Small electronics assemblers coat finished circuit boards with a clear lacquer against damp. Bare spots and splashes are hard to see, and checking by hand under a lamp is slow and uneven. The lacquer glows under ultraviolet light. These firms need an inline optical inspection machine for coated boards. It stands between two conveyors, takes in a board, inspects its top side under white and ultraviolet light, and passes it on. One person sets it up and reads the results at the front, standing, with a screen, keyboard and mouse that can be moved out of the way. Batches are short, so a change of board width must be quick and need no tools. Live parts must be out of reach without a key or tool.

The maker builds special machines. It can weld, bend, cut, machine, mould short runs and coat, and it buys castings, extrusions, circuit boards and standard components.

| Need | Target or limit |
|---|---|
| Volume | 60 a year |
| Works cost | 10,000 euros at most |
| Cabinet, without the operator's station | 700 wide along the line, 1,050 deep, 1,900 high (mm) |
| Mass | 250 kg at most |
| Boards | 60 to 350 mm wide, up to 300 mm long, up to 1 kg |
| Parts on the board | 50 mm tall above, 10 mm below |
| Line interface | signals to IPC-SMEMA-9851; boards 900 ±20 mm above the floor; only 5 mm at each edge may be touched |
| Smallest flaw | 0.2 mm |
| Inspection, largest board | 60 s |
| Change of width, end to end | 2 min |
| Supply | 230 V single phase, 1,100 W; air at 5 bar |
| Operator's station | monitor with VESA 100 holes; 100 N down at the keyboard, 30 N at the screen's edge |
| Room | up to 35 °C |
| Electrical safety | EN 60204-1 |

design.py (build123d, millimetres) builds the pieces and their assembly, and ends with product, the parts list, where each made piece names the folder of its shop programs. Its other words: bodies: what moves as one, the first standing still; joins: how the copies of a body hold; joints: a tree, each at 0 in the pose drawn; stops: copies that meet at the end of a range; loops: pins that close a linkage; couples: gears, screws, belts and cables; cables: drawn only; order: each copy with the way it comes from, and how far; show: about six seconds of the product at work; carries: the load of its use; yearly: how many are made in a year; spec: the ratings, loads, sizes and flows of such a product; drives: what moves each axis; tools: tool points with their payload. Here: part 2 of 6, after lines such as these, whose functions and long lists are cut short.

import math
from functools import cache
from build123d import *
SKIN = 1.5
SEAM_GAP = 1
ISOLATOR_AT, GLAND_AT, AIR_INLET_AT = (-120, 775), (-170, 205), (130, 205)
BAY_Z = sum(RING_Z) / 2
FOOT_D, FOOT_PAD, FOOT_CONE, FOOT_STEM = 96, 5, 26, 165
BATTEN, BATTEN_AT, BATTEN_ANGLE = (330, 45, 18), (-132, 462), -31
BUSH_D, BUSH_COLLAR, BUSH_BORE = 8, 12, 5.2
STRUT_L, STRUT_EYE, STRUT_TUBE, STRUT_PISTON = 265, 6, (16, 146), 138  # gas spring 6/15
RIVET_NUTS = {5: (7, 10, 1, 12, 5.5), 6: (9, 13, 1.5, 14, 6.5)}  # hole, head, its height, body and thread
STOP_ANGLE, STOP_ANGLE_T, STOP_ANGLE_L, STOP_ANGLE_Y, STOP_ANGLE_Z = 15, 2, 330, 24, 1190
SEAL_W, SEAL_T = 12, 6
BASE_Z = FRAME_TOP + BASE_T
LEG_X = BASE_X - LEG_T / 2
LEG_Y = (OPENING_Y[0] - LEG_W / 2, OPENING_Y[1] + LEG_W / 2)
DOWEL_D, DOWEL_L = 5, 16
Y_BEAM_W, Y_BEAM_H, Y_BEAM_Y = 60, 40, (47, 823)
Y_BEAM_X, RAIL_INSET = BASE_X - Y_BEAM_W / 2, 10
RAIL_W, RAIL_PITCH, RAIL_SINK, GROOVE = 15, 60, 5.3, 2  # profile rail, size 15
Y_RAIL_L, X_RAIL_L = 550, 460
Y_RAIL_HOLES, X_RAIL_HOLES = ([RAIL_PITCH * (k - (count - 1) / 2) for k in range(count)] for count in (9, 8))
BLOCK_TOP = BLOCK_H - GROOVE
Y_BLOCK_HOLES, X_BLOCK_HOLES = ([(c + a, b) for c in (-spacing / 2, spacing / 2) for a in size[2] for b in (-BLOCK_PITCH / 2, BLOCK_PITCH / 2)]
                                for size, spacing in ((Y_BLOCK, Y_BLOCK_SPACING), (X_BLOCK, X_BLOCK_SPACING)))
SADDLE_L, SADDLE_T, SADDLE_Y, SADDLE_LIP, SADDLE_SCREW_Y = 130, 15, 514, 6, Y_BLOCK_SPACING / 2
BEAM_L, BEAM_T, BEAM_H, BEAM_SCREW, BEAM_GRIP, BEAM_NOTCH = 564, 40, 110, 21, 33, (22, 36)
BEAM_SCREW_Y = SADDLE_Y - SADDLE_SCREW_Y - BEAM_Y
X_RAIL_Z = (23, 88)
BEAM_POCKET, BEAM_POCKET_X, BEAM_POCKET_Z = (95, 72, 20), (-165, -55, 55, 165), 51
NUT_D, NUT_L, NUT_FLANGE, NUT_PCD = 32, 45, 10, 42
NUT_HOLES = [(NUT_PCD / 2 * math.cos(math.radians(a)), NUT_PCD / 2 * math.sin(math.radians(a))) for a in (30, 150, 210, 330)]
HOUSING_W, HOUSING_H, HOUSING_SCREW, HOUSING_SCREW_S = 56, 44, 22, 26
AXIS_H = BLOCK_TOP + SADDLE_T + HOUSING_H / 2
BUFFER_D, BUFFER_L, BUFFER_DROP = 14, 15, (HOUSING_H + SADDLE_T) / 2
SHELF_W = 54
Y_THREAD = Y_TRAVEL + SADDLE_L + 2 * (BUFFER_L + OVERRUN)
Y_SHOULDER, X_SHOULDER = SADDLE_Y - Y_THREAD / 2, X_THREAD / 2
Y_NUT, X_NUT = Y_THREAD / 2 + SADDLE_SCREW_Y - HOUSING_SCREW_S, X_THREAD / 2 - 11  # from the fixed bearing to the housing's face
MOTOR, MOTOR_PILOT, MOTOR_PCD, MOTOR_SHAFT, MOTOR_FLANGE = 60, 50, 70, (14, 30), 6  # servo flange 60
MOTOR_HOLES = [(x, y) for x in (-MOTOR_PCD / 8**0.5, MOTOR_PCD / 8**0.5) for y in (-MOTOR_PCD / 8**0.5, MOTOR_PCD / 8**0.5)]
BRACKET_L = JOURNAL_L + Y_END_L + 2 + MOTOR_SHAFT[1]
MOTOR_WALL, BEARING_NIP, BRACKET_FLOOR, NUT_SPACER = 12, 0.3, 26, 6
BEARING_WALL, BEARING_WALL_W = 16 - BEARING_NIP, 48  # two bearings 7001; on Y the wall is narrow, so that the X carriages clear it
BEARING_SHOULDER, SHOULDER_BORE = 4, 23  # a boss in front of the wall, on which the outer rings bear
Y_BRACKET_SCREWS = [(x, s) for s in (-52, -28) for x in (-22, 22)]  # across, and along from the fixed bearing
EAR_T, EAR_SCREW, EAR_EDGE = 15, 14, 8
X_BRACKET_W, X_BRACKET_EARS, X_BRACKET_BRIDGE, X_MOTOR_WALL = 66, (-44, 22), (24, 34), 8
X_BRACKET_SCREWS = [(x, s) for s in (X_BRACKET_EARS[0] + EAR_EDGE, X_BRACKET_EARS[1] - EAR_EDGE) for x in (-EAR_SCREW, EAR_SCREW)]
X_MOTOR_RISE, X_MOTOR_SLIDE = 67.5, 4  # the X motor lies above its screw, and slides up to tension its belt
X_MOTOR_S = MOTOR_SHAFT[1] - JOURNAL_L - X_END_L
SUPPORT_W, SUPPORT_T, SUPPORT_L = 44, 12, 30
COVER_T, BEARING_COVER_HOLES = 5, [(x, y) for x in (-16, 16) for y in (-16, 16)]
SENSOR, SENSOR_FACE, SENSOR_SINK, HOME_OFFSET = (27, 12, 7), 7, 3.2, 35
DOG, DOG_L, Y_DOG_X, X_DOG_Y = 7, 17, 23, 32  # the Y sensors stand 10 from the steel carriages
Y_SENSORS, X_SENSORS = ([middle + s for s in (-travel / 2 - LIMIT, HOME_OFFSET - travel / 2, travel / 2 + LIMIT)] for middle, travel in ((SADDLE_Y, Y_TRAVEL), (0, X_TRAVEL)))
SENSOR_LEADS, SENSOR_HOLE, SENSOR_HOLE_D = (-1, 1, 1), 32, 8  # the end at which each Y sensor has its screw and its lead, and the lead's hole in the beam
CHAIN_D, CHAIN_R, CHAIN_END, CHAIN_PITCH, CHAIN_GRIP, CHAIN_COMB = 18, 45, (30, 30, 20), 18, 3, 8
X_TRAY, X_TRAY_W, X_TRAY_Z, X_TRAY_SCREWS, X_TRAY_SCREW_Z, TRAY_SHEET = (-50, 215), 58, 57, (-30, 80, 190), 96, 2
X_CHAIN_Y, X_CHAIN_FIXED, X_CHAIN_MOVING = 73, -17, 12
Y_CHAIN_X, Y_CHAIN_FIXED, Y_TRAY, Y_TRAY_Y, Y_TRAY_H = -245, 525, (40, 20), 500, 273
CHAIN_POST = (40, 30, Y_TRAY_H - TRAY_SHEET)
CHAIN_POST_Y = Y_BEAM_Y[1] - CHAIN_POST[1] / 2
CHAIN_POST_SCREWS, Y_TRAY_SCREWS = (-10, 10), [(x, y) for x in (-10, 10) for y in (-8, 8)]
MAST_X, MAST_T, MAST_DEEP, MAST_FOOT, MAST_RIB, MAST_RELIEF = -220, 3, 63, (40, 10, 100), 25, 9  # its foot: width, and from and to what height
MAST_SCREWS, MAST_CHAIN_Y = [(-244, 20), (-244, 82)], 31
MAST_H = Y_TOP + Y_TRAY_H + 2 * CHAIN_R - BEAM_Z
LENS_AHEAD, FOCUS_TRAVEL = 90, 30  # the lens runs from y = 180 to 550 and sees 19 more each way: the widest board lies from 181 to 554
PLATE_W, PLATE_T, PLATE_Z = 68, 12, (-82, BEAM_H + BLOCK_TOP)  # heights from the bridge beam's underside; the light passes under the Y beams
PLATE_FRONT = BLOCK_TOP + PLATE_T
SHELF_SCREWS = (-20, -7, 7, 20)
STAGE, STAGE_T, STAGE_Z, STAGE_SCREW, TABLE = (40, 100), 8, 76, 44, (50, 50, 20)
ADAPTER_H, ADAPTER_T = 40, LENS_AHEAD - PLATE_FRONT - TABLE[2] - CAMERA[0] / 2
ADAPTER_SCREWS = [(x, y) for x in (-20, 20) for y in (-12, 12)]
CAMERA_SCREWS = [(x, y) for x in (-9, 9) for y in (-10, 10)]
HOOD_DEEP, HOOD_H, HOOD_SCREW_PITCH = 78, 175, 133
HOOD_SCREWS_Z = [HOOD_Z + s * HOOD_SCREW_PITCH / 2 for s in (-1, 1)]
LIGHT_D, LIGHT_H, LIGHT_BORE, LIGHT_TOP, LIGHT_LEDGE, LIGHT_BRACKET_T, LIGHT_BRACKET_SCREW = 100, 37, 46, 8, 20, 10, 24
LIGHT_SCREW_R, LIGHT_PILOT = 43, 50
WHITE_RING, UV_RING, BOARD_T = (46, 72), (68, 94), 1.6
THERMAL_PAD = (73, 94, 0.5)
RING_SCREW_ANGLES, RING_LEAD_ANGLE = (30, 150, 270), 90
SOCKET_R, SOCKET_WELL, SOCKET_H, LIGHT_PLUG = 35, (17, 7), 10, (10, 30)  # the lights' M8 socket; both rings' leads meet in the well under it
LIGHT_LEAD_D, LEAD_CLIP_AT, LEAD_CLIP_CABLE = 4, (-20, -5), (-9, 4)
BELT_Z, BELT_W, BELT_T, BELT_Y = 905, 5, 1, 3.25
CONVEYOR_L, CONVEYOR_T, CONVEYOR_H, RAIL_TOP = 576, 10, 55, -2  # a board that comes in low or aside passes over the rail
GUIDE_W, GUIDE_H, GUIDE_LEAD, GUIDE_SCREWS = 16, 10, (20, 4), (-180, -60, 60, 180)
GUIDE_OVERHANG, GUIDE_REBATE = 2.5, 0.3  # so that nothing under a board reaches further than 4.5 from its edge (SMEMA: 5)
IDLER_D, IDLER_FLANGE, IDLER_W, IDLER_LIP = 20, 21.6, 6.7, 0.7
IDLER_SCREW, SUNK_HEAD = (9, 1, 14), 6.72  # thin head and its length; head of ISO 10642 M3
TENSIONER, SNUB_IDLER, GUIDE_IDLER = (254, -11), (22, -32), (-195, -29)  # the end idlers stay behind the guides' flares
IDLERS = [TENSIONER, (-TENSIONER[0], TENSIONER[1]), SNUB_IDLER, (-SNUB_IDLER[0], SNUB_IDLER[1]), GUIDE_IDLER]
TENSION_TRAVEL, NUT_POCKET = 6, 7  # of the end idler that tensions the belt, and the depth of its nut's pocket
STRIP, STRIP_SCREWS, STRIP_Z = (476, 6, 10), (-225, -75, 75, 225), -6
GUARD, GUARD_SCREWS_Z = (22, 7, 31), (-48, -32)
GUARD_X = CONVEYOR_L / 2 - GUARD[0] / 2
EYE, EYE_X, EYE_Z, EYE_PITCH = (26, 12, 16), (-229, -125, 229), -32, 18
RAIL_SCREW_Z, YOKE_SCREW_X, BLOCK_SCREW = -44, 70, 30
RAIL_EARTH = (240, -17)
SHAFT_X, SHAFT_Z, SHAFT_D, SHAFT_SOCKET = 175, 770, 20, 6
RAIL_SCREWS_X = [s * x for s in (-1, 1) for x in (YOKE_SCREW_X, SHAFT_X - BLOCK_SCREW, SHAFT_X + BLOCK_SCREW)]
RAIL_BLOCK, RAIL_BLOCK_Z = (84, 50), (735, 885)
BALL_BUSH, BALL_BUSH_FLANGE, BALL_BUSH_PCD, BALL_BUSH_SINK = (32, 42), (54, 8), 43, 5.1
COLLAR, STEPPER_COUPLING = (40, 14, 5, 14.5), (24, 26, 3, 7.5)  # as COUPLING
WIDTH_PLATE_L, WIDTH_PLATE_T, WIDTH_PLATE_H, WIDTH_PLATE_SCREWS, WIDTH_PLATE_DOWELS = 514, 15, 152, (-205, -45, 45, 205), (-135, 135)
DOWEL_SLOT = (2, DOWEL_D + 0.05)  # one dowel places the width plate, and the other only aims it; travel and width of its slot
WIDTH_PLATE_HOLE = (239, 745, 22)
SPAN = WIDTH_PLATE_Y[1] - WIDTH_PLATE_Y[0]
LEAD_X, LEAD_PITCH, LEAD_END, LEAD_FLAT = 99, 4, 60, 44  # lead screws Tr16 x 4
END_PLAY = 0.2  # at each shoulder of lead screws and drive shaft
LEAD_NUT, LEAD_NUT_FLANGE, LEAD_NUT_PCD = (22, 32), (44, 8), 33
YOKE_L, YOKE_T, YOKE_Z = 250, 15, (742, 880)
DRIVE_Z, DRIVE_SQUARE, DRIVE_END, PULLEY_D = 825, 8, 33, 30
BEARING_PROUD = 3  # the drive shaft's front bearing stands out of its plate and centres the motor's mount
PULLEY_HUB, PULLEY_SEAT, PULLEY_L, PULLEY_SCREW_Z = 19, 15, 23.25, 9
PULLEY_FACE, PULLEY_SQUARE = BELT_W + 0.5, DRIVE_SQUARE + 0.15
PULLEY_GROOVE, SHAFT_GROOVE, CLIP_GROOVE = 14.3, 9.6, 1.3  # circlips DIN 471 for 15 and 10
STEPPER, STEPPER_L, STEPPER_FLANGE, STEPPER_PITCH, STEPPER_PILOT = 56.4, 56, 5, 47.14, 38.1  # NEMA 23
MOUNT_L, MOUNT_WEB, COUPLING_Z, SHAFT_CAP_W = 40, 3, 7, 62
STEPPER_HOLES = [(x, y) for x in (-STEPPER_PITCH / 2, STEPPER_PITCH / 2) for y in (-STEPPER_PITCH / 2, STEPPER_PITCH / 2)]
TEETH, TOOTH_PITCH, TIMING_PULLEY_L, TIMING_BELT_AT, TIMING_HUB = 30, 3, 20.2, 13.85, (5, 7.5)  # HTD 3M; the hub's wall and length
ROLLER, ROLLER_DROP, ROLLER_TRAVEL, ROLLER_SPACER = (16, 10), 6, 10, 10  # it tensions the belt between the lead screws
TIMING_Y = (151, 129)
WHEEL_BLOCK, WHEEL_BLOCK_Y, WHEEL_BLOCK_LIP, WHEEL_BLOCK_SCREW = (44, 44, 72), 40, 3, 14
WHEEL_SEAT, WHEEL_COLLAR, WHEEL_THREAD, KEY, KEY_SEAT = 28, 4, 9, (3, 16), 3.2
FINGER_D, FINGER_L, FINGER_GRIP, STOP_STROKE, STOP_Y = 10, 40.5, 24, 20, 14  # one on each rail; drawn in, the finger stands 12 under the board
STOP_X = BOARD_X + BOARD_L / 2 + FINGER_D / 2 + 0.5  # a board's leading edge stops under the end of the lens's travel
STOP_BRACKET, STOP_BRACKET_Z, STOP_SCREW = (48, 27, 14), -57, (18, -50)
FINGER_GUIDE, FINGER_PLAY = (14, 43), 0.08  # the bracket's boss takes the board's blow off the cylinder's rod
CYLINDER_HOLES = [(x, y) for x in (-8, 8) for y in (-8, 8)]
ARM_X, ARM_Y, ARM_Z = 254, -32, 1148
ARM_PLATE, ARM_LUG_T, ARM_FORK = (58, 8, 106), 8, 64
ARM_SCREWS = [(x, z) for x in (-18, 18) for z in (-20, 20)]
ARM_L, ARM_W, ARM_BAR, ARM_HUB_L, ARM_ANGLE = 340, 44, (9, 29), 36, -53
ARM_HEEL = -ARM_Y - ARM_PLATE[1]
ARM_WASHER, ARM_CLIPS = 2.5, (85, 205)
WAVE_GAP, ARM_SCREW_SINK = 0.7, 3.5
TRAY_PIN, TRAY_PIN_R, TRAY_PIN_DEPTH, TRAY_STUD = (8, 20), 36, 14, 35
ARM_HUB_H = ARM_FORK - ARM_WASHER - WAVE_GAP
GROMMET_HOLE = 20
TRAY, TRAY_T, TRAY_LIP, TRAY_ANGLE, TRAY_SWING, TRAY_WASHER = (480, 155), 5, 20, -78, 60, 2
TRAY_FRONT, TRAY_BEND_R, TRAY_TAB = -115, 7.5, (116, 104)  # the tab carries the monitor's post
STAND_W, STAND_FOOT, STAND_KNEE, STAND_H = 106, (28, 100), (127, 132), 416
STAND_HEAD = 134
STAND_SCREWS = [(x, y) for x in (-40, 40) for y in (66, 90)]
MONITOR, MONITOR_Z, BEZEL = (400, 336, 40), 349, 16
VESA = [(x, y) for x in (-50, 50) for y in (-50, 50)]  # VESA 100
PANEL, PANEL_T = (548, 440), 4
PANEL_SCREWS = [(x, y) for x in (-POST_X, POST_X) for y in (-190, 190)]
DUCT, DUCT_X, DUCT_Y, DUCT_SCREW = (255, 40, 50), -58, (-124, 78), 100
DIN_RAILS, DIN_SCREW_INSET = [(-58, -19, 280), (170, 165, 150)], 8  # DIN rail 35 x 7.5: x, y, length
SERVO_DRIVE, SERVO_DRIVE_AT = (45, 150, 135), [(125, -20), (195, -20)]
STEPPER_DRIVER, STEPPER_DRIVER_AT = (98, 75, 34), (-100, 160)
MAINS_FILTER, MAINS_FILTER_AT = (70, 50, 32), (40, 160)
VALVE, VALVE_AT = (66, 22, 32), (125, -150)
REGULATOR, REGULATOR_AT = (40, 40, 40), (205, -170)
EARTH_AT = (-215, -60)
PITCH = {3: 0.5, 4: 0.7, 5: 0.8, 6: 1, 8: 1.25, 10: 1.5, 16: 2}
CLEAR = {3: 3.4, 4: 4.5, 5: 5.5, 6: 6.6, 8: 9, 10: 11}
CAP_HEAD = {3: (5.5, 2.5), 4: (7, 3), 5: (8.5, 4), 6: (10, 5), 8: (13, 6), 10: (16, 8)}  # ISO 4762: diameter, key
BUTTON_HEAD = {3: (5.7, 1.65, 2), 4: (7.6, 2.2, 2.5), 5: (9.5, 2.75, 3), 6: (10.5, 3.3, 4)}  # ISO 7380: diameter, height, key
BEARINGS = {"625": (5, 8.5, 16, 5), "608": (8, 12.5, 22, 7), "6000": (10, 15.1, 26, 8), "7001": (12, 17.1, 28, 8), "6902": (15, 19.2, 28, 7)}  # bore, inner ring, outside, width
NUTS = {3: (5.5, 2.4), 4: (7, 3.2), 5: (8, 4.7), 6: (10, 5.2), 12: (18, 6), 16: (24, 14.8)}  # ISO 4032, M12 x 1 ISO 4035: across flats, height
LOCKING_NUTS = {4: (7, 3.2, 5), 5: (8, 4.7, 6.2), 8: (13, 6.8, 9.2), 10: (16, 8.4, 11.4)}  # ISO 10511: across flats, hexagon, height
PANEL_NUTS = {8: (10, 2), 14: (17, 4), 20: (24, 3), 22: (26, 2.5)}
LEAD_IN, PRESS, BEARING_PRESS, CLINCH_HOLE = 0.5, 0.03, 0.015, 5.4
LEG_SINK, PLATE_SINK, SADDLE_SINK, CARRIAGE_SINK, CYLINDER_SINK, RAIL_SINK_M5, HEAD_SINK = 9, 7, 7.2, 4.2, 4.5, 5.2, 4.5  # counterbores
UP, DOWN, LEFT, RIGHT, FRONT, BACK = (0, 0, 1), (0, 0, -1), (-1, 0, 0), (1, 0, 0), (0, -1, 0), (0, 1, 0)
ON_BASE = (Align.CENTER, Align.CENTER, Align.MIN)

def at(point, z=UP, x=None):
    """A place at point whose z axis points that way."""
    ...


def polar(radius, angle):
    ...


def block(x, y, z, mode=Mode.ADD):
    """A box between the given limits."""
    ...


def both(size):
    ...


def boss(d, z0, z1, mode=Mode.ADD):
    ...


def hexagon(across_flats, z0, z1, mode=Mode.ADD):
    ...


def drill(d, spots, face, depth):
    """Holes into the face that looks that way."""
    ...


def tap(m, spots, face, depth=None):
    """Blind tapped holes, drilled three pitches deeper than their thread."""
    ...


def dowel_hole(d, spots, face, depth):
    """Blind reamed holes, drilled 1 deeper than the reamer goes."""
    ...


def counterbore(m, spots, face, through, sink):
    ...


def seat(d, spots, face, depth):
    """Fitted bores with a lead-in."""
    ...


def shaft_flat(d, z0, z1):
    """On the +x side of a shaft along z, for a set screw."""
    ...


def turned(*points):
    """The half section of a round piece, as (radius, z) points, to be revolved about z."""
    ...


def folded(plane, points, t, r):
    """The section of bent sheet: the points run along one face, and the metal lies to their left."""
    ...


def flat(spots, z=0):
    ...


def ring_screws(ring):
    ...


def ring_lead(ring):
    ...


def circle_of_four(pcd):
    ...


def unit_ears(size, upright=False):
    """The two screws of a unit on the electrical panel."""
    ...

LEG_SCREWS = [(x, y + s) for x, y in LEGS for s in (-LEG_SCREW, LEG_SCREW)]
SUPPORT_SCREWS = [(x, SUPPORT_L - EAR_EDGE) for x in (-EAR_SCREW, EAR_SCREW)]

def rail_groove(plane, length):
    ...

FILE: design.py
def y_beam(side):
    """Its top lies on z = 0, its middle on x = 0."""
    leg_x, rail_x = side * (LEG_X - Y_BEAM_X), -side * RAIL_INSET
    with BuildPart() as beam:
        block(both(Y_BEAM_W), Y_BEAM_Y, (-Y_BEAM_H, 0))
        rail_groove(Plane((rail_x, SADDLE_Y, 0), BACK, UP), Y_RAIL_L)
        tap(4, [(rail_x, SADDLE_Y + s, -GROOVE) for s in Y_RAIL_HOLES], UP)
        counterbore(8, [(leg_x, y, 0) for x, y in LEG_SCREWS if x > 0], UP, Y_BEAM_H, LEG_SINK)
        dowel_hole(DOWEL_D - PRESS, [(leg_x, y, -Y_BEAM_H) for y in LEG_Y], DOWN, DOWEL_L / 2)
        if side > 0:
            tap(6, [(x, Y_SHOULDER + s, 0) for x, s in Y_BRACKET_SCREWS], UP, 16)
            tap(6, [(x, Y_SHOULDER + Y_THREAD + s, 0) for x, s in SUPPORT_SCREWS], UP)
            tap(3, [(Y_DOG_X, y + s * SENSOR[0] / 3, 0) for y, s in zip(Y_SENSORS, SENSOR_LEADS)], UP)
            drill(SENSOR_HOLE_D, [(Y_DOG_X, y + s * SENSOR_HOLE, 0) for y, s in zip(Y_SENSORS, SENSOR_LEADS)], UP, Y_BEAM_H)
        else:
            counterbore(6, [(Y_CHAIN_X + Y_BEAM_X + x, CHAIN_POST_Y, -Y_BEAM_H) for x in CHAIN_POST_SCREWS], DOWN, Y_BEAM_H, PLATE_SINK)
    return beam.part


def make_left_y_beam():
    return y_beam(-1)


def make_right_y_beam():
    return y_beam(1)


def saddle(side):
    """The bridge stands against the lip at its front; the right one carries the ball nut and the dog."""
    lip = SADDLE_LIP - SADDLE_L / 2
    with BuildPart() as plate:
        block(both(Y_BEAM_W - 2), both(SADDLE_L), (0, SADDLE_T))
        block(both(Y_BEAM_W), (lip, lip + BEAM_T + 6), (SADDLE_T - GROOVE, SADDLE_T), Mode.SUBTRACT)
        counterbore(4, [(b - side * RAIL_INSET, a, SADDLE_T) for a, b in Y_BLOCK_HOLES], UP, SADDLE_T, SADDLE_SINK)
        drill(6, [(s, -SADDLE_SCREW_Y, SADDLE_T) for s in (-BEAM_SCREW, BEAM_SCREW)], UP, SADDLE_T)
        if side > 0:
            drill(5, [(s, SADDLE_SCREW_Y, SADDLE_T) for s in (-HOUSING_SCREW, HOUSING_SCREW)], UP, SADDLE_T)
            drill(4, [(Y_DOG_X, 0, SADDLE_T)], UP, SADDLE_T)
    return plate.part


def make_left_saddle():
    return saddle(-1)


def make_right_saddle():
    return saddle(1)


def make_bridge_beam():
    """Its front face lies on y = 0, its underside on z = 0."""
    with BuildPart() as beam:
        block(both(BEAM_L), (0, BEAM_T), (0, BEAM_H))
        with BuildSketch(Plane.XZ):  # way for the Y screw
            with Locations((Y_BEAM_X, 0)):
                RectangleRounded(BEAM_NOTCH[0], 2 * BEAM_NOTCH[1], 8.5)
        extrude(amount=-BEAM_T, mode=Mode.SUBTRACT)
        with BuildSketch(Plane.XZ.offset(-BEAM_T)):
            with Locations(*[(x, BEAM_POCKET_Z) for x in BEAM_POCKET_X]):
                RectangleRounded(*BEAM_POCKET[:2], 12)
        extrude(amount=BEAM_POCKET[2], mode=Mode.SUBTRACT)
        for z in X_RAIL_Z:
            rail_groove(Plane((0, 0, z), RIGHT, FRONT), X_RAIL_L)
        tap(4, [(x, GROOVE, z) for z in X_RAIL_Z for x in X_RAIL_HOLES], FRONT)
        counterbore(6, [(x + s, BEAM_SCREW_Y, BEAM_H) for x in (-Y_BEAM_X, Y_BEAM_X) for s in (-BEAM_SCREW, BEAM_SCREW)], UP, BEAM_H, BEAM_H - BEAM_GRIP)
        tap(6, [(X_SHOULDER - s, BEAM_T / 2 + y, BEAM_H) for y, s in X_BRACKET_SCREWS] + [(-X_SHOULDER - s, BEAM_T / 2 + y, BEAM_H) for y, s in SUPPORT_SCREWS], UP)
        tap(3, [(x + SENSOR[0] / 3, X_DOG_Y, BEAM_H) for x in X_SENSORS], UP)
        tap(4, [(x, BEAM_T, X_TRAY_SCREW_Z) for x in X_TRAY_SCREWS], BACK, 10)
        tap(5, [(x, BEAM_T, z) for x, z in MAST_SCREWS], BACK)
    return beam.part


def bearing_seat():
    """In a motor bracket: the screw's axis is z, its shoulder lies on z = 0, y is up."""
    with BuildSketch() as shoulder:
        RectangleRounded(SUPPORT_W, SUPPORT_W, 5)
        Circle(SHOULDER_BORE / 2, mode=Mode.SUBTRACT)
    extrude(shoulder.sketch, amount=BEARING_SHOULDER)
    seat(BEARINGS["7001"][2], [(0, 0, -BEARING_WALL)], DOWN, BEARING_WALL)
    drill(CLEAR[4], flat(BEARING_COVER_HOLES, BEARING_SHOULDER), UP, BEARING_SHOULDER + BEARING_WALL)
    tap(4, [(0, -BUFFER_DROP, 0)], UP, 10)


def make_y_motor_bracket():
    """Spanner and key reach nut, coupling and foot screws between the two walls."""
    with BuildPart() as bracket:
        block(both(MOTOR), (-AXIS_H, MOTOR / 2), (-BRACKET_L, 0))
        block(both(MOTOR), (-BRACKET_FLOOR, MOTOR / 2), (MOTOR_WALL - BRACKET_L, 0), Mode.SUBTRACT)
        block(both(BEARING_WALL_W), (-BRACKET_FLOOR, MOTOR / 2), (-BEARING_WALL, 0))
        bearing_seat()
        seat(MOTOR_PILOT, [(0, 0, -BRACKET_L)], DOWN, MOTOR_WALL)
        drill(5, flat(MOTOR_HOLES, -BRACKET_L), DOWN, MOTOR_WALL)
        drill(CLEAR[6], [(x, -BRACKET_FLOOR, s) for x, s in Y_BRACKET_SCREWS], BACK, AXIS_H)
    return bracket.part


def make_x_motor_bracket():
    """The motor comes off towards the middle of the bridge, and its pulley passes the pilot's slot."""
    wall = (X_MOTOR_S - X_MOTOR_WALL, X_MOTOR_S)
    with BuildPart() as bracket:
        block(both(X_BRACKET_W), (-AXIS_H, EAR_T - AXIS_H), X_BRACKET_EARS)
        block(both(X_BRACKET_W), (-AXIS_H, X_BRACKET_BRIDGE[1]), (-BEARING_WALL, 0))
        block(both(X_BRACKET_W), X_BRACKET_BRIDGE, (wall[0], 0))
        block(both(X_BRACKET_W), (X_BRACKET_BRIDGE[0], X_MOTOR_RISE + X_BRACKET_W / 2 + 1), wall)
        bearing_seat()
        with BuildSketch(Plane.XY.offset(X_MOTOR_S)):
            with Locations((0, X_MOTOR_RISE)):
                SlotCenterToCenter(X_MOTOR_SLIDE, MOTOR_PILOT + 0.2, rotation=90)
                with Locations(*MOTOR_HOLES):
                    SlotCenterToCenter(X_MOTOR_SLIDE, CLEAR[5], rotation=90)
        extrude(amount=-X_MOTOR_WALL, mode=Mode.SUBTRACT)
        drill(CLEAR[6], [(x, EAR_T - AXIS_H, s) for x, s in X_BRACKET_SCREWS], BACK, EAR_T)
    return bracket.part


def bearing_cover(hole):
    with BuildPart() as cover:
        with BuildSketch():
            RectangleRounded(SUPPORT_W, SUPPORT_W, 5)
        extrude(amount=COVER_T)
        drill(SHOULDER_BORE, [(0, 0, COVER_T)], UP, COVER_T)
        drill(hole, flat(BEARING_COVER_HOLES, COVER_T), UP, COVER_T)
    return cover.part


def make_bearing_cover():
    return bearing_cover(CLEAR[4])


def make_bearing_clamp():
    """It presses the outer rings, which stand proud of their wall, on the bracket's shoulder; its screws take 1 N m."""
    return bearing_cover(4)


def make_end_support():
    with BuildPart() as support:
        block(both(SUPPORT_W), (-AXIS_H, SUPPORT_W / 2), (0, SUPPORT_T))
        block(both(SUPPORT_W), (-AXIS_H, EAR_T - AXIS_H), (0, SUPPORT_L))
        seat(BEARINGS["6000"][2], [(0, 0, 0)], DOWN, SUPPORT_T)
        drill(4, [(0, -BUFFER_DROP, 0)], DOWN, SUPPORT_T)
        drill(CLEAR[6], [(x, EAR_T - AXIS_H, s) for x, s in SUPPORT_SCREWS], BACK, EAR_T)
    return support.part


def make_nut_housing():
    with BuildPart() as housing:
        block(both(HOUSING_W), both(HOUSING_H), (0, NUT_L - NUT_FLANGE))
        seat(NUT_D, [(0, 0, 0)], DOWN, NUT_L - NUT_FLANGE)
        tap(4, flat(NUT_HOLES), DOWN)
        drill(CLEAR[5], [(x, HOUSING_H / 2, HOUSING_SCREW_S) for x in (-HOUSING_SCREW, HOUSING_SCREW)], BACK, HOUSING_H)
    return housing.part


def chain_screws(x, y, axis="Y"):
    """They stand across the chain of that axis."""
    return [(x + s, y) if axis == "Y" else (x, y + s) for s in both(CHAIN_PITCH)]


def make_x_chain_tray():
    """It hangs on the bridge beam's back, y = 0."""
    with BuildPart() as tray:
        points = [(0, X_TRAY_SCREW_Z + 10), (0, X_TRAY_Z), (X_TRAY_W, X_TRAY_Z), (X_TRAY_W, X_TRAY_Z + 22)]
        extrude(folded(Plane.YZ.offset(X_TRAY[0]), points, TRAY_SHEET, TRAY_SHEET), amount=X_TRAY[1] - X_TRAY[0], dir=RIGHT)
        drill(CLEAR[4], [(x, TRAY_SHEET, X_TRAY_SCREW_Z) for x in X_TRAY_SCREWS], BACK, TRAY_SHEET)
        drill(CLEAR[4], flat(chain_screws(X_CHAIN_FIXED, X_CHAIN_Y - BEAM_T, "X"), X_TRAY_Z + TRAY_SHEET), UP, TRAY_SHEET)
    return tray.part


def make_chain_post():
    with BuildPart() as post:
        Box(*CHAIN_POST, align=ON_BASE)
        tap(6, [(x, 0, 0) for x in CHAIN_POST_SCREWS], DOWN)
        tap(4, flat(Y_TRAY_SCREWS, CHAIN_POST[2]), UP)
    return post.part


def make_y_chain_tray():
    """A channel whose walls guide the chain; its underside lies on z = 0."""
    w, high = Y_TRAY
    with BuildPart() as tray:
        points = [(-w / 2, high), (-w / 2, 0), (w / 2, 0), (w / 2, high)]
        extrude(folded(Plane.XZ.offset(-Y_TRAY_Y), points, TRAY_SHEET, TRAY_SHEET), amount=Y_BEAM_Y[1] - Y_TRAY_Y, dir=BACK)
        drill(CLEAR[4], flat([(x, CHAIN_POST_Y + y) for x, y in Y_TRAY_SCREWS] + chain_screws(0, Y_CHAIN_FIXED), TRAY_SHEET), UP, TRAY_SHEET)
    return tray.part


def make_chain_mast():
    """It stands on the bridge beam's back, y = 0, with its web along the travel and a rib behind, and reaches over the Y chain's tray."""
    face, (foot, low, high), middle = MAST_X + MAST_T, MAST_FOOT, MAST_DEEP / 2
    with BuildPart() as mast:
        block((MAST_X, face), (MAST_RELIEF - 1, MAST_DEEP - MAST_RELIEF + 1), (low, MAST_H - MAST_RELIEF))
        extrude(folded(Plane.XY.offset(low), [(MAST_X - foot, 0), (face, 0), (face, middle)], MAST_T, MAST_T), amount=high - low, dir=UP)
        extrude(folded(Plane.XY.offset(low), [(MAST_X + MAST_RIB, MAST_DEEP), (MAST_X, MAST_DEEP), (MAST_X, middle)], MAST_T, MAST_T), amount=MAST_H - MAST_RELIEF - low, dir=UP)
        top = [(face, MAST_H - 2 * MAST_RELIEF), (face, MAST_H), (Y_CHAIN_X - Y_TRAY[0] / 2, MAST_H)]
        extrude(folded(Plane.XZ.offset(1 - MAST_RELIEF), top, MAST_T, MAST_T), amount=MAST_DEEP - 2 * MAST_RELIEF + 2, dir=BACK)
        drill(CLEAR[5], [(x, MAST_T, z) for x, z in MAST_SCREWS], BACK, MAST_T)
        drill(CLEAR[4], flat(chain_screws(Y_CHAIN_X, MAST_CHAIN_Y), MAST_H), UP, MAST_T)
    return mast.part


# ================================================================ optical head
def make_carriage_plate():
    """Its front lies on y = 0; heights count from the bridge beam's underside."""
    with BuildPart() as plate:
        block(both(PLATE_W), (0, PLATE_T), PLATE_Z)
        counterbore(4, [(a, 0, z + b) for z in X_RAIL_Z for a, b in X_BLOCK_HOLES], FRONT, PLATE_T, CARRIAGE_SINK)
        drill(4, [(x, 0, z) for x, z in (LEAD_CLIP_AT, (0, STAGE_Z - STAGE_SCREW), (0, STAGE_Z + STAGE_SCREW))], FRONT, PLATE_T)
        for x, face in zip(both(PLATE_W), (LEFT, RIGHT)):
            tap(4, [(x, PLATE_T / 2, z) for z in HOOD_SCREWS_Z], face, 8)
        tap(5, [(x, PLATE_T / 2, PLATE_Z[1]) for x in SHELF_SCREWS], UP)
        tap(5, [(x, PLATE_T / 2, PLATE_Z[0]) for x in (-LIGHT_BRACKET_SCREW, LIGHT_BRACKET_SCREW)], DOWN)
    return plate.part


def make_carriage_shelf():
    """It lies on the carriage plate; y counts from the bridge beam's front."""
    with BuildPart() as shelf:
        block(both(SHELF_W), (-PLATE_FRONT, X_CHAIN_Y + CHAIN_END[1] / 2 + 3), (0, SADDLE_T))
        drill(CLEAR[5], [(x, PLATE_T / 2 - PLATE_FRONT, SADDLE_T) for x in SHELF_SCREWS], UP, SADDLE_T)
        drill(5, [(X_SHOULDER - X_NUT - HOUSING_SCREW_S, BEAM_T / 2 + s, SADDLE_T) for s in (-HOUSING_SCREW, HOUSING_SCREW)], UP, SADDLE_T)
        drill(4, flat([(0, X_DOG_Y)] + chain_screws(X_CHAIN_MOVING, X_CHAIN_Y, "X"), SADDLE_T), UP, SADDLE_T)
    return shelf.part


def make_camera_adapter():
    with BuildPart() as adapter:
        block(both(TABLE[0]), both(ADAPTER_H), (0, ADAPTER_T))
        counterbore(4, flat(ADAPTER_SCREWS, ADAPTER_T), UP, ADAPTER_T, HEAD_SINK)
        counterbore(3, flat(CAMERA_SCREWS), DOWN, ADAPTER_T, HEAD_SINK)
    return adapter.part


def make_camera_cover():
    """One half, which is screwed to the carriage plate's edge; the other is the same piece turned over."""
    half = PLATE_W / 2
    with BuildPart() as cover:
        points = [(half, PLATE_T), (half, SKIN - HOOD_DEEP), (SEAM_GAP / 2, SKIN - HOOD_DEEP)]
        extrude(folded(Plane.XY, points, SKIN, SKIN), amount=HOOD_H / 2, both=True)
        drill(CLEAR[4], [(half + SKIN, PLATE_T / 2, z) for z in both(HOOD_SCREW_PITCH)], RIGHT, SKIN)
    return cover.part


def make_light_bracket():
    """The lens axis is z; it hangs under the carriage plate."""
    back = LENS_AHEAD - BLOCK_TOP
    with BuildPart() as bracket:
        with BuildSketch():
            Circle(LIGHT_D / 2)
            Rectangle(LIGHT_D, back, align=(Align.CENTER, Align.MIN))
        extrude(amount=-LIGHT_BRACKET_T)
        seat(LIGHT_PILOT, [(0, 0, -LIGHT_BRACKET_T)], DOWN, LIGHT_BRACKET_T)
        drill(CLEAR[4], flat(circle_of_four(2 * LIGHT_SCREW_R)), UP, LIGHT_BRACKET_T)
        drill(8.2, [(*polar(SOCKET_R, RING_LEAD_ANGLE), 0)], UP, LIGHT_BRACKET_T)
        drill(SOCKET_WELL[0], [(*polar(SOCKET_R, RING_LEAD_ANGLE), -LIGHT_BRACKET_T)], DOWN, SOCKET_WELL[1])
        drill(CLEAR[5], [(x, back - PLATE_T / 2, 0) for x in (-LIGHT_BRACKET_SCREW, LIGHT_BRACKET_SCREW)], UP, LIGHT_BRACKET_T)
    return bracket.part


def make_light_housing():
    r, pilot, white, uv = LIGHT_D / 2, LIGHT_PILOT / 2 - 0.05, WHITE_RING[1] / 2 + 0.5, UV_RING[1] / 2 + 0.5
    with BuildPart() as housing:
        revolve(turned((LIGHT_BORE / 2, 3), (pilot - LEAD_IN, 3), (pilot, 3 - LEAD_IN), (pilot, 0), (r, 0), (r, LEAD_IN - LIGHT_H), (r - LEAD_IN, -LIGHT_H), (uv, -LIGHT_H),
                       (uv, -LIGHT_LEDGE), (white, -LIGHT_LEDGE), (white, -LIGHT_TOP), (LIGHT_BORE / 2, -LIGHT_TOP)))
        tap(4, flat(circle_of_four(2 * LIGHT_SCREW_R)), UP, 8)
        drill(3, flat(ring_screws(WHITE_RING)), UP, LIGHT_TOP)
        drill(CLEAR[4], flat([ring_lead(WHITE_RING), ring_lead(UV_RING)]), UP, LIGHT_LEDGE)
        tap(3, flat(ring_screws(UV_RING), -LIGHT_LEDGE), DOWN)
    return housing.part


def ring_board(ring):
    with BuildPart() as board:
        boss(ring[1], 0, BOARD_T)
        boss(ring[0], 0, BOARD_T, Mode.SUBTRACT)
        drill(3.2, [(x, -y, BOARD_T) for x, y in ring_screws(ring)], UP, BOARD_T)
    return board.part


def make_white_ring():
    return ring_board(WHITE_RING)


def make_uv_ring():
    return ring_board(UV_RING)


def make_thermal_pad():
    """It leads the ultraviolet LEDs' heat from their vias into the housing, and insulates them."""
    bore, outside, t = THERMAL_PAD
    with BuildPart() as pad:
        boss(outside, -t, 0)
        drill(bore, [(0, 0, 0)], UP, t)
        drill(CLEAR[3], flat(ring_screws(UV_RING)), UP, t)
        drill(CLEAR[4], flat([ring_lead(UV_RING)]), UP, t)
    return pad.part


# ================================================================ conveyor: a rail's inner face lies on y = 0, the belt's top on z = 0
STOP_SCREWS_X = [x + s for x in (-STOP_X, STOP_X) for s in (-STOP_SCREW[0], STOP_SCREW[0])]  # the front rail uses the first pair, the rear rail the second

def make_conveyor_rail():
    with BuildPart() as rail:
        block(both(CONVEYOR_L), (0, CONVEYOR_T), (-CONVEYOR_H, RAIL_TOP))
        drill(5, [(x, 0, z) for x, z in IDLERS[1:]], FRONT, CONVEYOR_T)
        with BuildSketch(Plane.XZ):  # the tensioner slides along the rail
            with Locations(TENSIONER):
                SlotCenterToCenter(TENSION_TRAVEL, 5.3)
        extrude(amount=-CONVEYOR_T, mode=Mode.SUBTRACT)
        with BuildSketch(Plane.XZ.offset(-CONVEYOR_T)):  # its nut can't turn in this pocket
            with Locations(TENSIONER):
                RectangleRounded(TENSION_TRAVEL + 12, NUTS[5][0] + 0.3, 2.5)
        extrude(amount=NUT_POCKET, mode=Mode.SUBTRACT)
        counterbore(5, [(x, 0, RAIL_SCREW_Z) for x in RAIL_SCREWS_X], FRONT, CONVEYOR_T, RAIL_SINK_M5)
        small = [(x, STRIP_Z) for x in STRIP_SCREWS] + [(x, z) for x in (-GUARD_X, GUARD_X) for z in GUARD_SCREWS_Z] + [(x + s, EYE_Z) for x in EYE_X for s in both(EYE_PITCH)]
        drill(3, [(x, 0, z) for x, z in small], FRONT, CONVEYOR_T)
        drill(4, [(x, 0, STOP_SCREW[1]) for x in STOP_SCREWS_X] + [(RAIL_EARTH[0], 0, RAIL_EARTH[1])], FRONT, CONVEYOR_T)
        tap(4, [(x, CONVEYOR_T / 2, RAIL_TOP) for x in GUIDE_SCREWS], UP)
    return rail.part


def make_edge_guide():
    end, (lead, flare), face = CONVEYOR_L / 2, GUIDE_LEAD, -GUIDE_OVERHANG
    with BuildPart() as guide:
        with BuildSketch(Plane.XY.offset(RAIL_TOP)):
            Polygon((-end, face + flare), (lead - end, face), (end - lead, face), (end, face + flare), (end, GUIDE_W), (-end, GUIDE_W), align=None)
        extrude(amount=GUIDE_H - RAIL_TOP)
        block(both(CONVEYOR_L), (face, 0), (RAIL_TOP, GUIDE_REBATE), Mode.SUBTRACT)
        counterbore(4, [(x, CONVEYOR_T / 2, GUIDE_H) for x in GUIDE_SCREWS], UP, GUIDE_H - RAIL_TOP, HEAD_SINK)
    return guide.part


def make_belt_strip():
    with BuildPart() as strip:
        block(both(STRIP[0]), (-STRIP[1], 0), both(STRIP[2]))
        with Locations(*[at((x, -STRIP[1], 0), FRONT) for x in STRIP_SCREWS]):
            CounterSinkHole(CLEAR[3] / 2, SUNK_HEAD / 2, STRIP[1], 90)
    return strip.part


def make_end_guard():
    with BuildPart() as guard:
        with BuildSketch(Plane.XZ):
            with Locations((0, GUARD[2] / 2 - CONVEYOR_H)):
                RectangleRounded(GUARD[0], GUARD[2], 3)
        extrude(amount=GUARD[1])
        drill(CLEAR[3], [(0, 0, z) for z in GUARD_SCREWS_Z], BACK, GUARD[1])
    return guard.part


def make_idler():
    """Its lip lies between the bearing and the rail, so that it can't walk off."""
    _, _, outside, width = BEARINGS["625"]
    r, bore, flange = IDLER_D / 2, (outside - BEARING_PRESS) / 2, IDLER_LIP + width
    with BuildPart() as idler:
        revolve(turned((6.5, 0), (r, 0), (r, flange), (IDLER_FLANGE / 2, flange), (IDLER_FLANGE / 2, IDLER_W), (bore + 0.3, IDLER_W), (bore, IDLER_W - 0.3), (bore, IDLER_LIP), (6.5, IDLER_LIP)))
    return idler.part


def make_drive_pulley():
    """The belt runs on z = 0; the hub points up."""
    r, half, hub, neck = PULLEY_D / 2, PULLEY_FACE / 2, PULLEY_HUB / 2, PULLEY_SEAT / 2
    shoulder = BELT_Y + CONVEYOR_T
    groove = shoulder + BEARINGS["6902"][3]
    with BuildPart() as pulley:
        revolve(turned((0, -half - 1.5), (r + 2, -half - 1.5), (r + 2, -half), (r, -half), (r, half), (r + 2, half), (r + 2, half + 1.5), (hub, half + 1.5), (hub, shoulder), (neck, shoulder),
                       (neck, groove), (PULLEY_GROOVE / 2, groove), (PULLEY_GROOVE / 2, groove + CLIP_GROOVE), (neck, groove + CLIP_GROOVE), (neck, PULLEY_L - LEAD_IN), (neck - LEAD_IN, PULLEY_L), (0, PULLEY_L)))
        block(both(PULLEY_SQUARE), both(PULLEY_SQUARE), (-PULLEY_L, PULLEY_L), Mode.SUBTRACT)
        drill(4, [(hub, 0, PULLEY_SCREW_Z)], RIGHT, hub)
    return pulley.part


def make_drive_shaft():
    """To change a belt, the cap comes off, coupling and front pulley are slackened, and it is drawn 80 back with its rear bearing."""
    width, end = BEARINGS["608"][3], SPAN + WIDTH_PLATE_T
    with BuildPart() as shaft:
        boss(DRIVE_SQUARE - 0.01, -DRIVE_END, end)
        chamfer(shaft.edges().filter_by(GeomType.CIRCLE), LEAD_IN)
        block(both(DRIVE_SQUARE), both(DRIVE_SQUARE), (width - WIDTH_PLATE_T - BEARING_PROUD + END_PLAY, end - width - END_PLAY))
    return shaft.part


def make_shaft_cap():
    with BuildPart() as cap:
        with BuildSketch():
            RectangleRounded(SHAFT_CAP_W, SHAFT_CAP_W, 4)
        extrude(amount=COVER_T)
        drill(18, [(0, 0, COVER_T)], UP, COVER_T)
        drill(CLEAR[4], flat(STEPPER_HOLES, COVER_T), UP, COVER_T)
    return cap.part


def make_stepper_mount():
    """The motor's flange lies on z = 0. One end takes its pilot, the other the drive shaft's bearing."""
    with BuildPart() as mount:
        block(both(STEPPER), both(STEPPER), (0, MOUNT_L))
        seat(STEPPER_PILOT, [(0, 0, 0)], DOWN, MOUNT_L - BEARING_PROUD - MOUNT_WEB)
        seat(BEARINGS["608"][2], [(0, 0, MOUNT_L)], UP, BEARING_PROUD)
        drill(18, [(0, 0, MOUNT_L)], UP, MOUNT_L)
        drill(CLEAR[4], flat(STEPPER_HOLES), DOWN, MOUNT_L)
        drill(7, [(x, STEPPER / 2, COUPLING_Z + z) for x, _, z in clamp_screws(STEPPER_COUPLING, 2)], BACK, STEPPER / 2)  # for the coupling's key
    return mount.part


def make_width_plate():
    """Its inner face lies on y = 0 and looks to -y; it stands on z = 0."""
    t, shaft, drive = WIDTH_PLATE_T, SHAFT_Z - BASE_Z, DRIVE_Z - BASE_Z
    with BuildPart() as plate:
        block(both(WIDTH_PLATE_L), (0, t), (0, WIDTH_PLATE_H))
        for spots, d, deep, through in (([(-SHAFT_X, 0, shaft), (SHAFT_X, 0, shaft)], SHAFT_D + 0.02, SHAFT_SOCKET, CLEAR[8]),
                                        ([(-LEAD_X, 0, shaft), (LEAD_X, 0, shaft)], *BEARINGS["6000"][2:], 21)):
            seat(d, spots, FRONT, deep)
            drill(through, spots, FRONT, t)
        seat(BEARINGS["608"][2], [(0, 0, drive)], FRONT, t)
        with BuildSketch(Plane.XZ):  # for the tension roller
            with Locations((0, shaft - ROLLER_DROP)):
                SlotCenterToCenter(ROLLER_TRAVEL, 5.3, rotation=90)
        extrude(amount=-t, mode=Mode.SUBTRACT)
        x, z, d = WIDTH_PLATE_HOLE
        seat(d + 0.5, [(-x, 0, z - BASE_Z), (x, 0, z - BASE_Z)], FRONT, t)
        drill(4, [(x, 0, drive + z) for x, z in STEPPER_HOLES], FRONT, t)
        drill(5, [(x, 0, BELT_Z + RAIL_SCREW_Z - BASE_Z) for x in RAIL_SCREWS_X], FRONT, t)
        tap(6, [(x, t / 2, 0) for x in WIDTH_PLATE_SCREWS], DOWN)
        dowel_hole(DOWEL_D + 0.02, [(WIDTH_PLATE_DOWELS[0], t / 2, 0)], DOWN, DOWEL_L / 2 + 2)
        with BuildSketch():
            with Locations((WIDTH_PLATE_DOWELS[1], t / 2)):
                SlotCenterToCenter(*DOWEL_SLOT)
        extrude(amount=DOWEL_L / 2 + 2, mode=Mode.SUBTRACT)
    return plate.part


def make_rail_block():
    """The guide shaft's axis is y."""
    w, deep = RAIL_BLOCK
    with BuildPart() as carrier:
        block(both(w), (0, deep), [z - SHAFT_Z for z in RAIL_BLOCK_Z])
        seat(BALL_BUSH[0], [(0, 0, 0)], FRONT, deep)
        tap(5, [(x, 0, z) for x, z in circle_of_four(BALL_BUSH_PCD)], FRONT)
        tap(5, [(x, 0, BELT_Z + RAIL_SCREW_Z - SHAFT_Z) for x in (-BLOCK_SCREW, BLOCK_SCREW)], FRONT, 14)
    return carrier.part


def make_nut_yoke():
    with BuildPart() as yoke:
        with BuildSketch(Plane.XZ):
            with Locations((0, sum(YOKE_Z) / 2 - SHAFT_Z)):
                RectangleRounded(YOKE_L, YOKE_Z[1] - YOKE_Z[0], 8)
        extrude(amount=-YOKE_T)
        seat(LEAD_NUT[0] + 0.1, [(-LEAD_X, 0, 0), (LEAD_X, 0, 0)], FRONT, YOKE_T)
        seat(BEARINGS["6902"][2], [(0, 0, DRIVE_Z - SHAFT_Z)], FRONT, BEARINGS["6902"][3])
        drill(4, [(x, 0, DRIVE_Z - SHAFT_Z + z) for x, z in BEARING_COVER_HOLES], FRONT, YOKE_T)
        drill(24, [(0, 0, DRIVE_Z - SHAFT_Z)], FRONT, YOKE_T)
        drill(4, [(s + x, 0, z) for s in (-LEAD_X, LEAD_X) for x, z in circle_of_four(LEAD_NUT_PCD)], FRONT, YOKE_T)
        drill(5, [(x, 0, BELT_Z + RAIL_SCREW_Z - SHAFT_Z) for x in (-YOKE_SCREW_X, YOKE_SCREW_X)], FRONT, YOKE_T)
    return yoke.part


def make_stop_bracket():
    """The cylinder's axis is z, and its face lies on z = 0."""
    w, deep, high = STOP_BRACKET
    with BuildPart() as bracket:
        block(both(w), (STOP_Y - deep, STOP_Y), (0, high))
        boss(FINGER_GUIDE[0], 0, FINGER_GUIDE[1])
        seat(FINGER_D, [(0, 0, FINGER_GUIDE[1])], UP, FINGER_GUIDE[1])
        counterbore(4, flat(CYLINDER_HOLES, high), UP, high, CYLINDER_SINK)
        counterbore(4, [(x, STOP_Y - deep, STOP_SCREW[1] - STOP_BRACKET_Z) for x in (-STOP_SCREW[0], STOP_SCREW[0])], FRONT, deep, HEAD_SINK)
    return bracket.part


def make_stop_finger():
    with BuildPart() as finger:
        boss(FINGER_D - FINGER_PLAY, 0, FINGER_L)
        chamfer(finger.edges().sort_by(Axis.Z)[-1], LEAD_IN)
        counterbore(3, [(0, 0, FINGER_L)], UP, FINGER_L, FINGER_L - FINGER_GRIP)
    return finger.part


def make_handwheel_block():
    w, deep, high = WHEEL_BLOCK
    foot = BASE_Z - SHAFT_Z
    with BuildPart() as housing:
        block(both(w), (-WHEEL_BLOCK_LIP, deep), (foot, foot + high))
        seat(BEARINGS["6000"][2], [(0, deep, 0)], BACK, deep)
        drill(21, [(0, 0, 0)], BACK, WHEEL_BLOCK_LIP)
        tap(4, [(x, deep, z) for x, z in BEARING_COVER_HOLES], BACK, 10)
        tap(6, [(x, deep / 2, foot) for x in (-WHEEL_BLOCK_SCREW, WHEEL_BLOCK_SCREW)], DOWN, 16)
    return housing.part


def make_bearing_spacer():
    """It stands between the outer rings of the handwheel's bearings."""
    _, _, outside, width = BEARINGS["6000"]
    with BuildPart() as spacer:
        boss(outside - 0.1, 0, WHEEL_BLOCK[1] - 2 * width)
        chamfer(spacer.edges().sort_by(Axis.Z)[-1], LEAD_IN)
        drill(21, [(0, 0, 0)], DOWN, WHEEL_BLOCK[1])
    return spacer.part


def make_handwheel_shaft():
    """Its collar bears on the front bearing at z = 0; the wheel's end points up."""
    top, groove, end = WHEEL_COLLAR + WHEEL_SEAT, -WHEEL_BLOCK[1], WHEEL_BLOCK_Y - TIMING_Y[1]
    with BuildPart() as shaft:
        boss(9.99, end, top)
        chamfer(shaft.edges().filter_by(GeomType.CIRCLE), LEAD_IN)
        shaft_flat(10, end, end + TIMING_HUB[1] + 2)
        boss(14, 0, WHEEL_COLLAR)
        boss(10, groove - CLIP_GROOVE, groove, Mode.SUBTRACT)
        boss(SHAFT_GROOVE, groove - CLIP_GROOVE, groove)
        with BuildSketch(Plane.YZ.offset(KEY_SEAT)):  # keyway DIN 6885
            with Locations((0, WHEEL_COLLAR + 2 + KEY[1] / 2)):
                SlotOverall(KEY[1], KEY[0], rotation=90)
        extrude(amount=KEY[0], mode=Mode.SUBTRACT)
        tap(4, [(0, 0, top)], UP, WHEEL_THREAD)
    return shaft.part


# ================================================================ operator station
def make_arm_bracket():
    """The pivot is z; the origin lies midway between the lugs."""
    w, t, high = ARM_PLATE
    with BuildPart() as bracket:
        block(both(w), (-ARM_Y - t, -ARM_Y), both(high))
        for z in (ARM_FORK / 2, -ARM_FORK / 2 - ARM_LUG_T):
            with BuildSketch(Plane.XY.offset(z)) as lug:
                with Locations((0, -ARM_Y - t)):
                    Rectangle(w, ARM_W / 2 - ARM_Y - t - 4, align=(Align.CENTER, Align.MAX))
                fillet(lug.vertices().group_by(Axis.Y)[0], 18)
            extrude(amount=ARM_LUG_T)
        drill(12.03, [(0, 0, high / 2)], UP, high)
        counterbore(6, [(x, ARM_HEEL, z) for x, z in ARM_SCREWS], FRONT, t, ARM_SCREW_SINK)
    return bracket.part


def make_arm():
    """Heel and flank of its hub meet the bracket's plate at the ends of the swing."""
    (low, high), half = ARM_BAR, ARM_W / 2
    with BuildPart() as arm:
        with BuildSketch():
            with Locations((ARM_L / 2, 0)):
                SlotCenterToCenter(ARM_L, ARM_W)
            Polygon((-ARM_HEEL, -half), (0, -half), (0, 0), polar(half, 164), (-ARM_HEEL, -4), align=None)  # the heel runs into the round at a tangent
        extrude(amount=ARM_HUB_H)
        for z in ((0, low), (high, ARM_HUB_H)):
            block((ARM_HUB_L, ARM_L + ARM_W), both(ARM_W), z, Mode.SUBTRACT)
        fillet(arm.edges().filter_by(Axis.Z).sort_by_distance((-ARM_HEEL, -half, 0))[0], 3)
        seat(12.03, [(0, 0, ARM_HUB_H)], UP, ARM_HUB_H)
        drill(8.2, [(ARM_L, 0, high)], UP, high)
        dowel_hole(TRAY_PIN[0] - PRESS, [(ARM_L - TRAY_PIN_R, 0, high)], UP, TRAY_PIN_DEPTH)
        tap(4, [(x, 0, low) for x in ARM_CLIPS], DOWN, 10)
    return arm.part


def make_tray():
    """Its pivot is z, and its underside lies on z = 0."""
    (w, deep), (tab, tab_end) = TRAY, TRAY_TAB
    back = TRAY_FRONT + deep
    with BuildPart() as tray:
        extrude(folded(Plane.YZ, [(TRAY_FRONT, 0), (back, 0), (back, TRAY_LIP)], TRAY_T, TRAY_BEND_R), amount=w / 2, both=True)
        block(both(tab + 2 * TRAY_T), (back - 2 * TRAY_T - TRAY_BEND_R, back), (0, TRAY_LIP), Mode.SUBTRACT)
        block(both(tab), (back - 2 * TRAY_T - TRAY_BEND_R, tab_end), (0, TRAY_T))
        corners = tray.edges().filter_by(Axis.Z).group_by(Axis.Y)
        fillet(corners[0] + corners[-1], 10)
        with BuildSketch():  # for the stop pin
            SlotArc(CenterArc((0, 0), TRAY_PIN_R, 180 + ARM_ANGLE - TRAY_ANGLE - TRAY_SWING, 2 * TRAY_SWING), TRAY_PIN[0] + 0.4)
        extrude(amount=TRAY_T, mode=Mode.SUBTRACT)
        drill(CLEAR[5], flat(STAND_SCREWS, TRAY_T), UP, TRAY_T)
    return tray.part


def make_monitor_post():
    (toe, heel), (front, knee) = STAND_FOOT, STAND_KNEE
    with BuildPart() as post:
        extrude(folded(Plane.YZ, [(front, STAND_H), (front, knee), (toe, 0), (heel, 0)], TRAY_T, TRAY_BEND_R), amount=STAND_W / 2, both=True)
        block(both(STAND_HEAD), (front, front + TRAY_T), (STAND_H - STAND_HEAD, STAND_H))
        fillet(post.edges().filter_by(Axis.Y).group_by(Axis.Z)[-1], 10)
        drill(5, flat(STAND_SCREWS, TRAY_T), UP, TRAY_T)
        drill(CLEAR[4], [(x, front, MONITOR_Z + z) for x, z in VESA], FRONT, TRAY_T)
    return post.part


# ================================================================ electrical panel
def duct_screws():
    return [(DUCT_X + s, y) for y in DUCT_Y for s in (-DUCT_SCREW, DUCT_SCREW)]


def unit_screws():
    units = [(spot, unit_ears(SERVO_DRIVE, True)) for spot in SERVO_DRIVE_AT]
    units += [(spot, unit_ears(size)) for spot, size in ((STEPPER_DRIVER_AT, STEPPER_DRIVER), (MAINS_FILTER_AT, MAINS_FILTER), (VALVE_AT, VALVE), (REGULATOR_AT, REGULATOR))]
    return [(x + a, y + b) for (x, y), ears in units for a, b in ears]


DIN_SCREWS = [(x + s, y) for x, y, length in DIN_RAILS for s in both(length - 2 * DIN_SCREW_INSET)]


def make_electrical_panel():
    with BuildPart() as panel:
        with BuildSketch():
            RectangleRounded(*PANEL, 5)
        extrude(amount=-PANEL_T)
        drill(7, flat(PANEL_SCREWS), UP, PANEL_T)
        drill(GROMMET_HOLE, [(AIR_INLET_AT[0], AIR_INLET_AT[1] - BAY_Z, 0)], UP, PANEL_T)
        drill(4, flat(DIN_SCREWS + duct_screws() + unit_screws() + [EARTH_AT]), UP, PANEL_T)
    return panel.part


# ================================================================ standard parts
def shank(m, length):
    tip = 0.6 * PITCH[m]
    revolve(turned((0, 0), (0, -length), (m / 2 - tip, -length), (m / 2, tip - length), (m / 2, 0)))


@cache
def make_cap_screw(m, length):
    head, key = CAP_HEAD[m]
    with BuildPart() as screw:
        boss(head, 0, m)
        chamfer(screw.edges().sort_by(Axis.Z)[-1], m / 10)
        shank(m, length)
        hexagon(key, 0.45 * m, m, Mode.SUBTRACT)
    return screw.part


@cache
def make_button_screw(m, length):
    head, high, key = BUTTON_HEAD[m]
    with BuildPart() as screw:
        with BuildSketch(Plane.XZ):
            with BuildLine():
                Polyline((0.65 * key, high), (0, high), (0, 0), (head / 2, 0), (head / 2, high / 5))
                RadiusArc((head / 2, high / 5), (0.65 * key, high), -0.6 * head)
            make_face()
        revolve()
        shank(m, length)
        hexagon(key, 0.4 * high, high, Mode.SUBTRACT)
    return screw.part


@cache
def make_flanged_screw(m, length, flange, flange_high):
    with BuildPart() as screw:
        add(make_button_screw(m, length))
        boss(flange, 0, flange_high)
    return screw.part


@cache
def make_sunk_screw(length):
    """ISO 10642 M3; its top lies on z = 0."""
    with BuildPart() as screw:
        revolve(turned((0, 0), (SUNK_HEAD / 2, 0), (0, -SUNK_HEAD / 2)))
        shank(3, length)
        hexagon(2, -1.2, 0, Mode.SUBTRACT)
    return screw.part


@cache
def make_thin_head_screw():
    head, high, length = IDLER_SCREW
    with BuildPart() as screw:
        boss(head, 0, high)
        chamfer(screw.edges().sort_by(Axis.Z)[-1], 0.3)
        shank(5, length)
        hexagon(3, high - 2.5, high, Mode.SUBTRACT)
    return screw.part


@cache
def make_set_screw():
    with BuildPart() as screw:
        shank(4, 5)
        hexagon(2, -2.5, 0, Mode.SUBTRACT)
    return screw.part


def make_shoulder_screw():
    length = ARM_FORK + 2 * ARM_LUG_T
    with BuildPart() as screw:
        boss(18, 0, 9)
        chamfer(screw.edges().sort_by(Axis.Z)[-1], 0.8)
        boss(11.97, -length, 0)
        shank(10, length + 16)
        hexagon(6, 4, 9, Mode.SUBTRACT)
    return screw.part


def nut_body(m, across_flats, high):
    corner, flats = across_flats / 3**0.5, across_flats / 2
    edge = min(0.55 * (corner - flats), high / 4)
    hexagon(across_flats, 0, high)
    revolve(turned((m / 2, 0), (flats - 0.05, 0), (corner + 0.05, edge), (corner + 0.05, high - edge), (flats - 0.05, high), (m / 2, high)), mode=Mode.INTERSECT)


@cache
def make_nut(m):
    with BuildPart() as nut:
        nut_body(m, *NUTS[m])
    return nut.part


@cache
def make_panel_nut(m):
    with BuildPart() as nut:
        nut_body(m, *PANEL_NUTS[m])
    return nut.part


@cache
def make_locking_nut(m):
    across_flats, hex_high, high = LOCKING_NUTS[m]
    with BuildPart() as nut:
        nut_body(m, across_flats, hex_high)
        revolve(turned((m / 2, hex_high), (0.47 * across_flats, hex_high), (0.4 * across_flats, high), (m / 2, high)))
    return nut.part


@cache
def make_clinch_nut():
    with BuildPart() as nut:
        revolve(turned((2, -0.9), (2.7, -0.9), (2.7, 0), (3.95, 0), (3.95, 2), (2, 2)))
    return nut.part


@cache
def make_rivet_nut(m):
    hole, head, high, body, threaded = RIVET_NUTS[m]
    with BuildPart() as nut:
        revolve(turned((m / 2, -body), (hole / 2 - 0.4, -body), (hole / 2, 0.4 - body), (hole / 2, 0), (head / 2, 0), (head / 2, high), (m / 2 + 0.4, high), (m / 2 + 0.4, threaded - body), (m / 2, threaded - body)))
    return nut.part


@cache
def make_weld_stud(m, length):
    with BuildPart() as stud:
        boss(m + 1.5, 0, 1)
        boss(m, 0, length)
        chamfer(stud.edges().sort_by(Axis.Z)[-1], 0.4)
    return stud.part


@cache
def make_ring(bore, outside, high):
    """Washers, shims and spacers."""
    with BuildPart() as ring:
        boss(outside, 0, high)
        boss(bore, 0, high, Mode.SUBTRACT)
    return ring.part


@cache
def make_dowel(d, length):
    with BuildPart() as dowel:
        boss(d, 0, length)
        chamfer(dowel.edges().filter_by(GeomType.CIRCLE), d / 10)
    return dowel.part


@cache
def make_circlip(groove):
    """DIN 471, sprung into its groove."""
    with BuildPart() as clip:
        boss(groove + 3.4, 0, 1)
        block(both(8), (-groove / 2 - 3, -groove / 4), (0, 1))
        boss(groove, 0, 1, Mode.SUBTRACT)
        block(both(2.4), (-groove, 0), (0, 1), Mode.SUBTRACT)
        drill(1.5, [(x, -groove / 2 - 1.4, 1) for x in (-2.6, 2.6)], UP, 1)
    return clip.part


def make_key():
    with BuildPart() as key:
        with BuildSketch(Plane.YZ):
            SlotOverall(KEY[1], KEY[0], rotation=90)
        extrude(amount=KEY[0])
    return key.part


def make_inner_ring(size):
    bore, ring, _, width = BEARINGS[size]
    return make_ring(bore, ring, width)


@cache
def make_outer_ring(size):
    """With its shields, which lie a little deeper."""
    _, ring, outside, width = BEARINGS[size]
    shield, race, r = ring / 2 + 0.3, 0.41 * outside, outside / 2
    with BuildPart() as outer:
        revolve(turned((shield, 0.2), (race, 0.2), (race, 0), (r - 0.3, 0), (r, 0.3), (r, width - 0.3), (r - 0.3, width), (race, width), (race, width - 0.2), (shield, width - 0.2)))
    return outer.part


# ================================================================ bought fittings of the cabinet
def make_foot():
    r = FOOT_D / 2
    with BuildPart() as foot:
        revolve(turned((0, FOOT_PAD), (r, FOOT_PAD), (r, FOOT_PAD + 7), (14, FOOT_CONE), (8, FOOT_CONE), (8, FOOT_STEM - 1), (7, FOOT_STEM), (0, FOOT_STEM)))
        fillet(foot.edges().filter_by(GeomType.CIRCLE).group_by(Axis.Z)[1], 5)
        hexagon(17, FOOT_CONE, FOOT_CONE + 10)
    return foot.part


def make_foot_pad():
    with BuildPart() as pad:
        boss(FOOT_D - 2, 0, FOOT_PAD)
    return pad.part


def make_batten():
    with BuildPart() as batten:
        Box(*BATTEN, align=ON_BASE)
    return batten.part


def make_door_seal():
    """In the door stop's coordinates. A cushion against rattle and stray light, a third squeezed; it seals no gas or liquid."""
    with BuildPart() as seal:
        block((0.2, 0.2 + SEAL_W), (-SEAL_T, 0), both(STOP_ANGLE_L))
    return seal.part


def strut_eye(z):
    with Locations(at((0, 0, z), RIGHT)):
        Cylinder(BUSH_D / 2 + 3, STRUT_EYE)
        Cylinder(BUSH_D / 2 + 0.05, STRUT_EYE, mode=Mode.SUBTRACT)
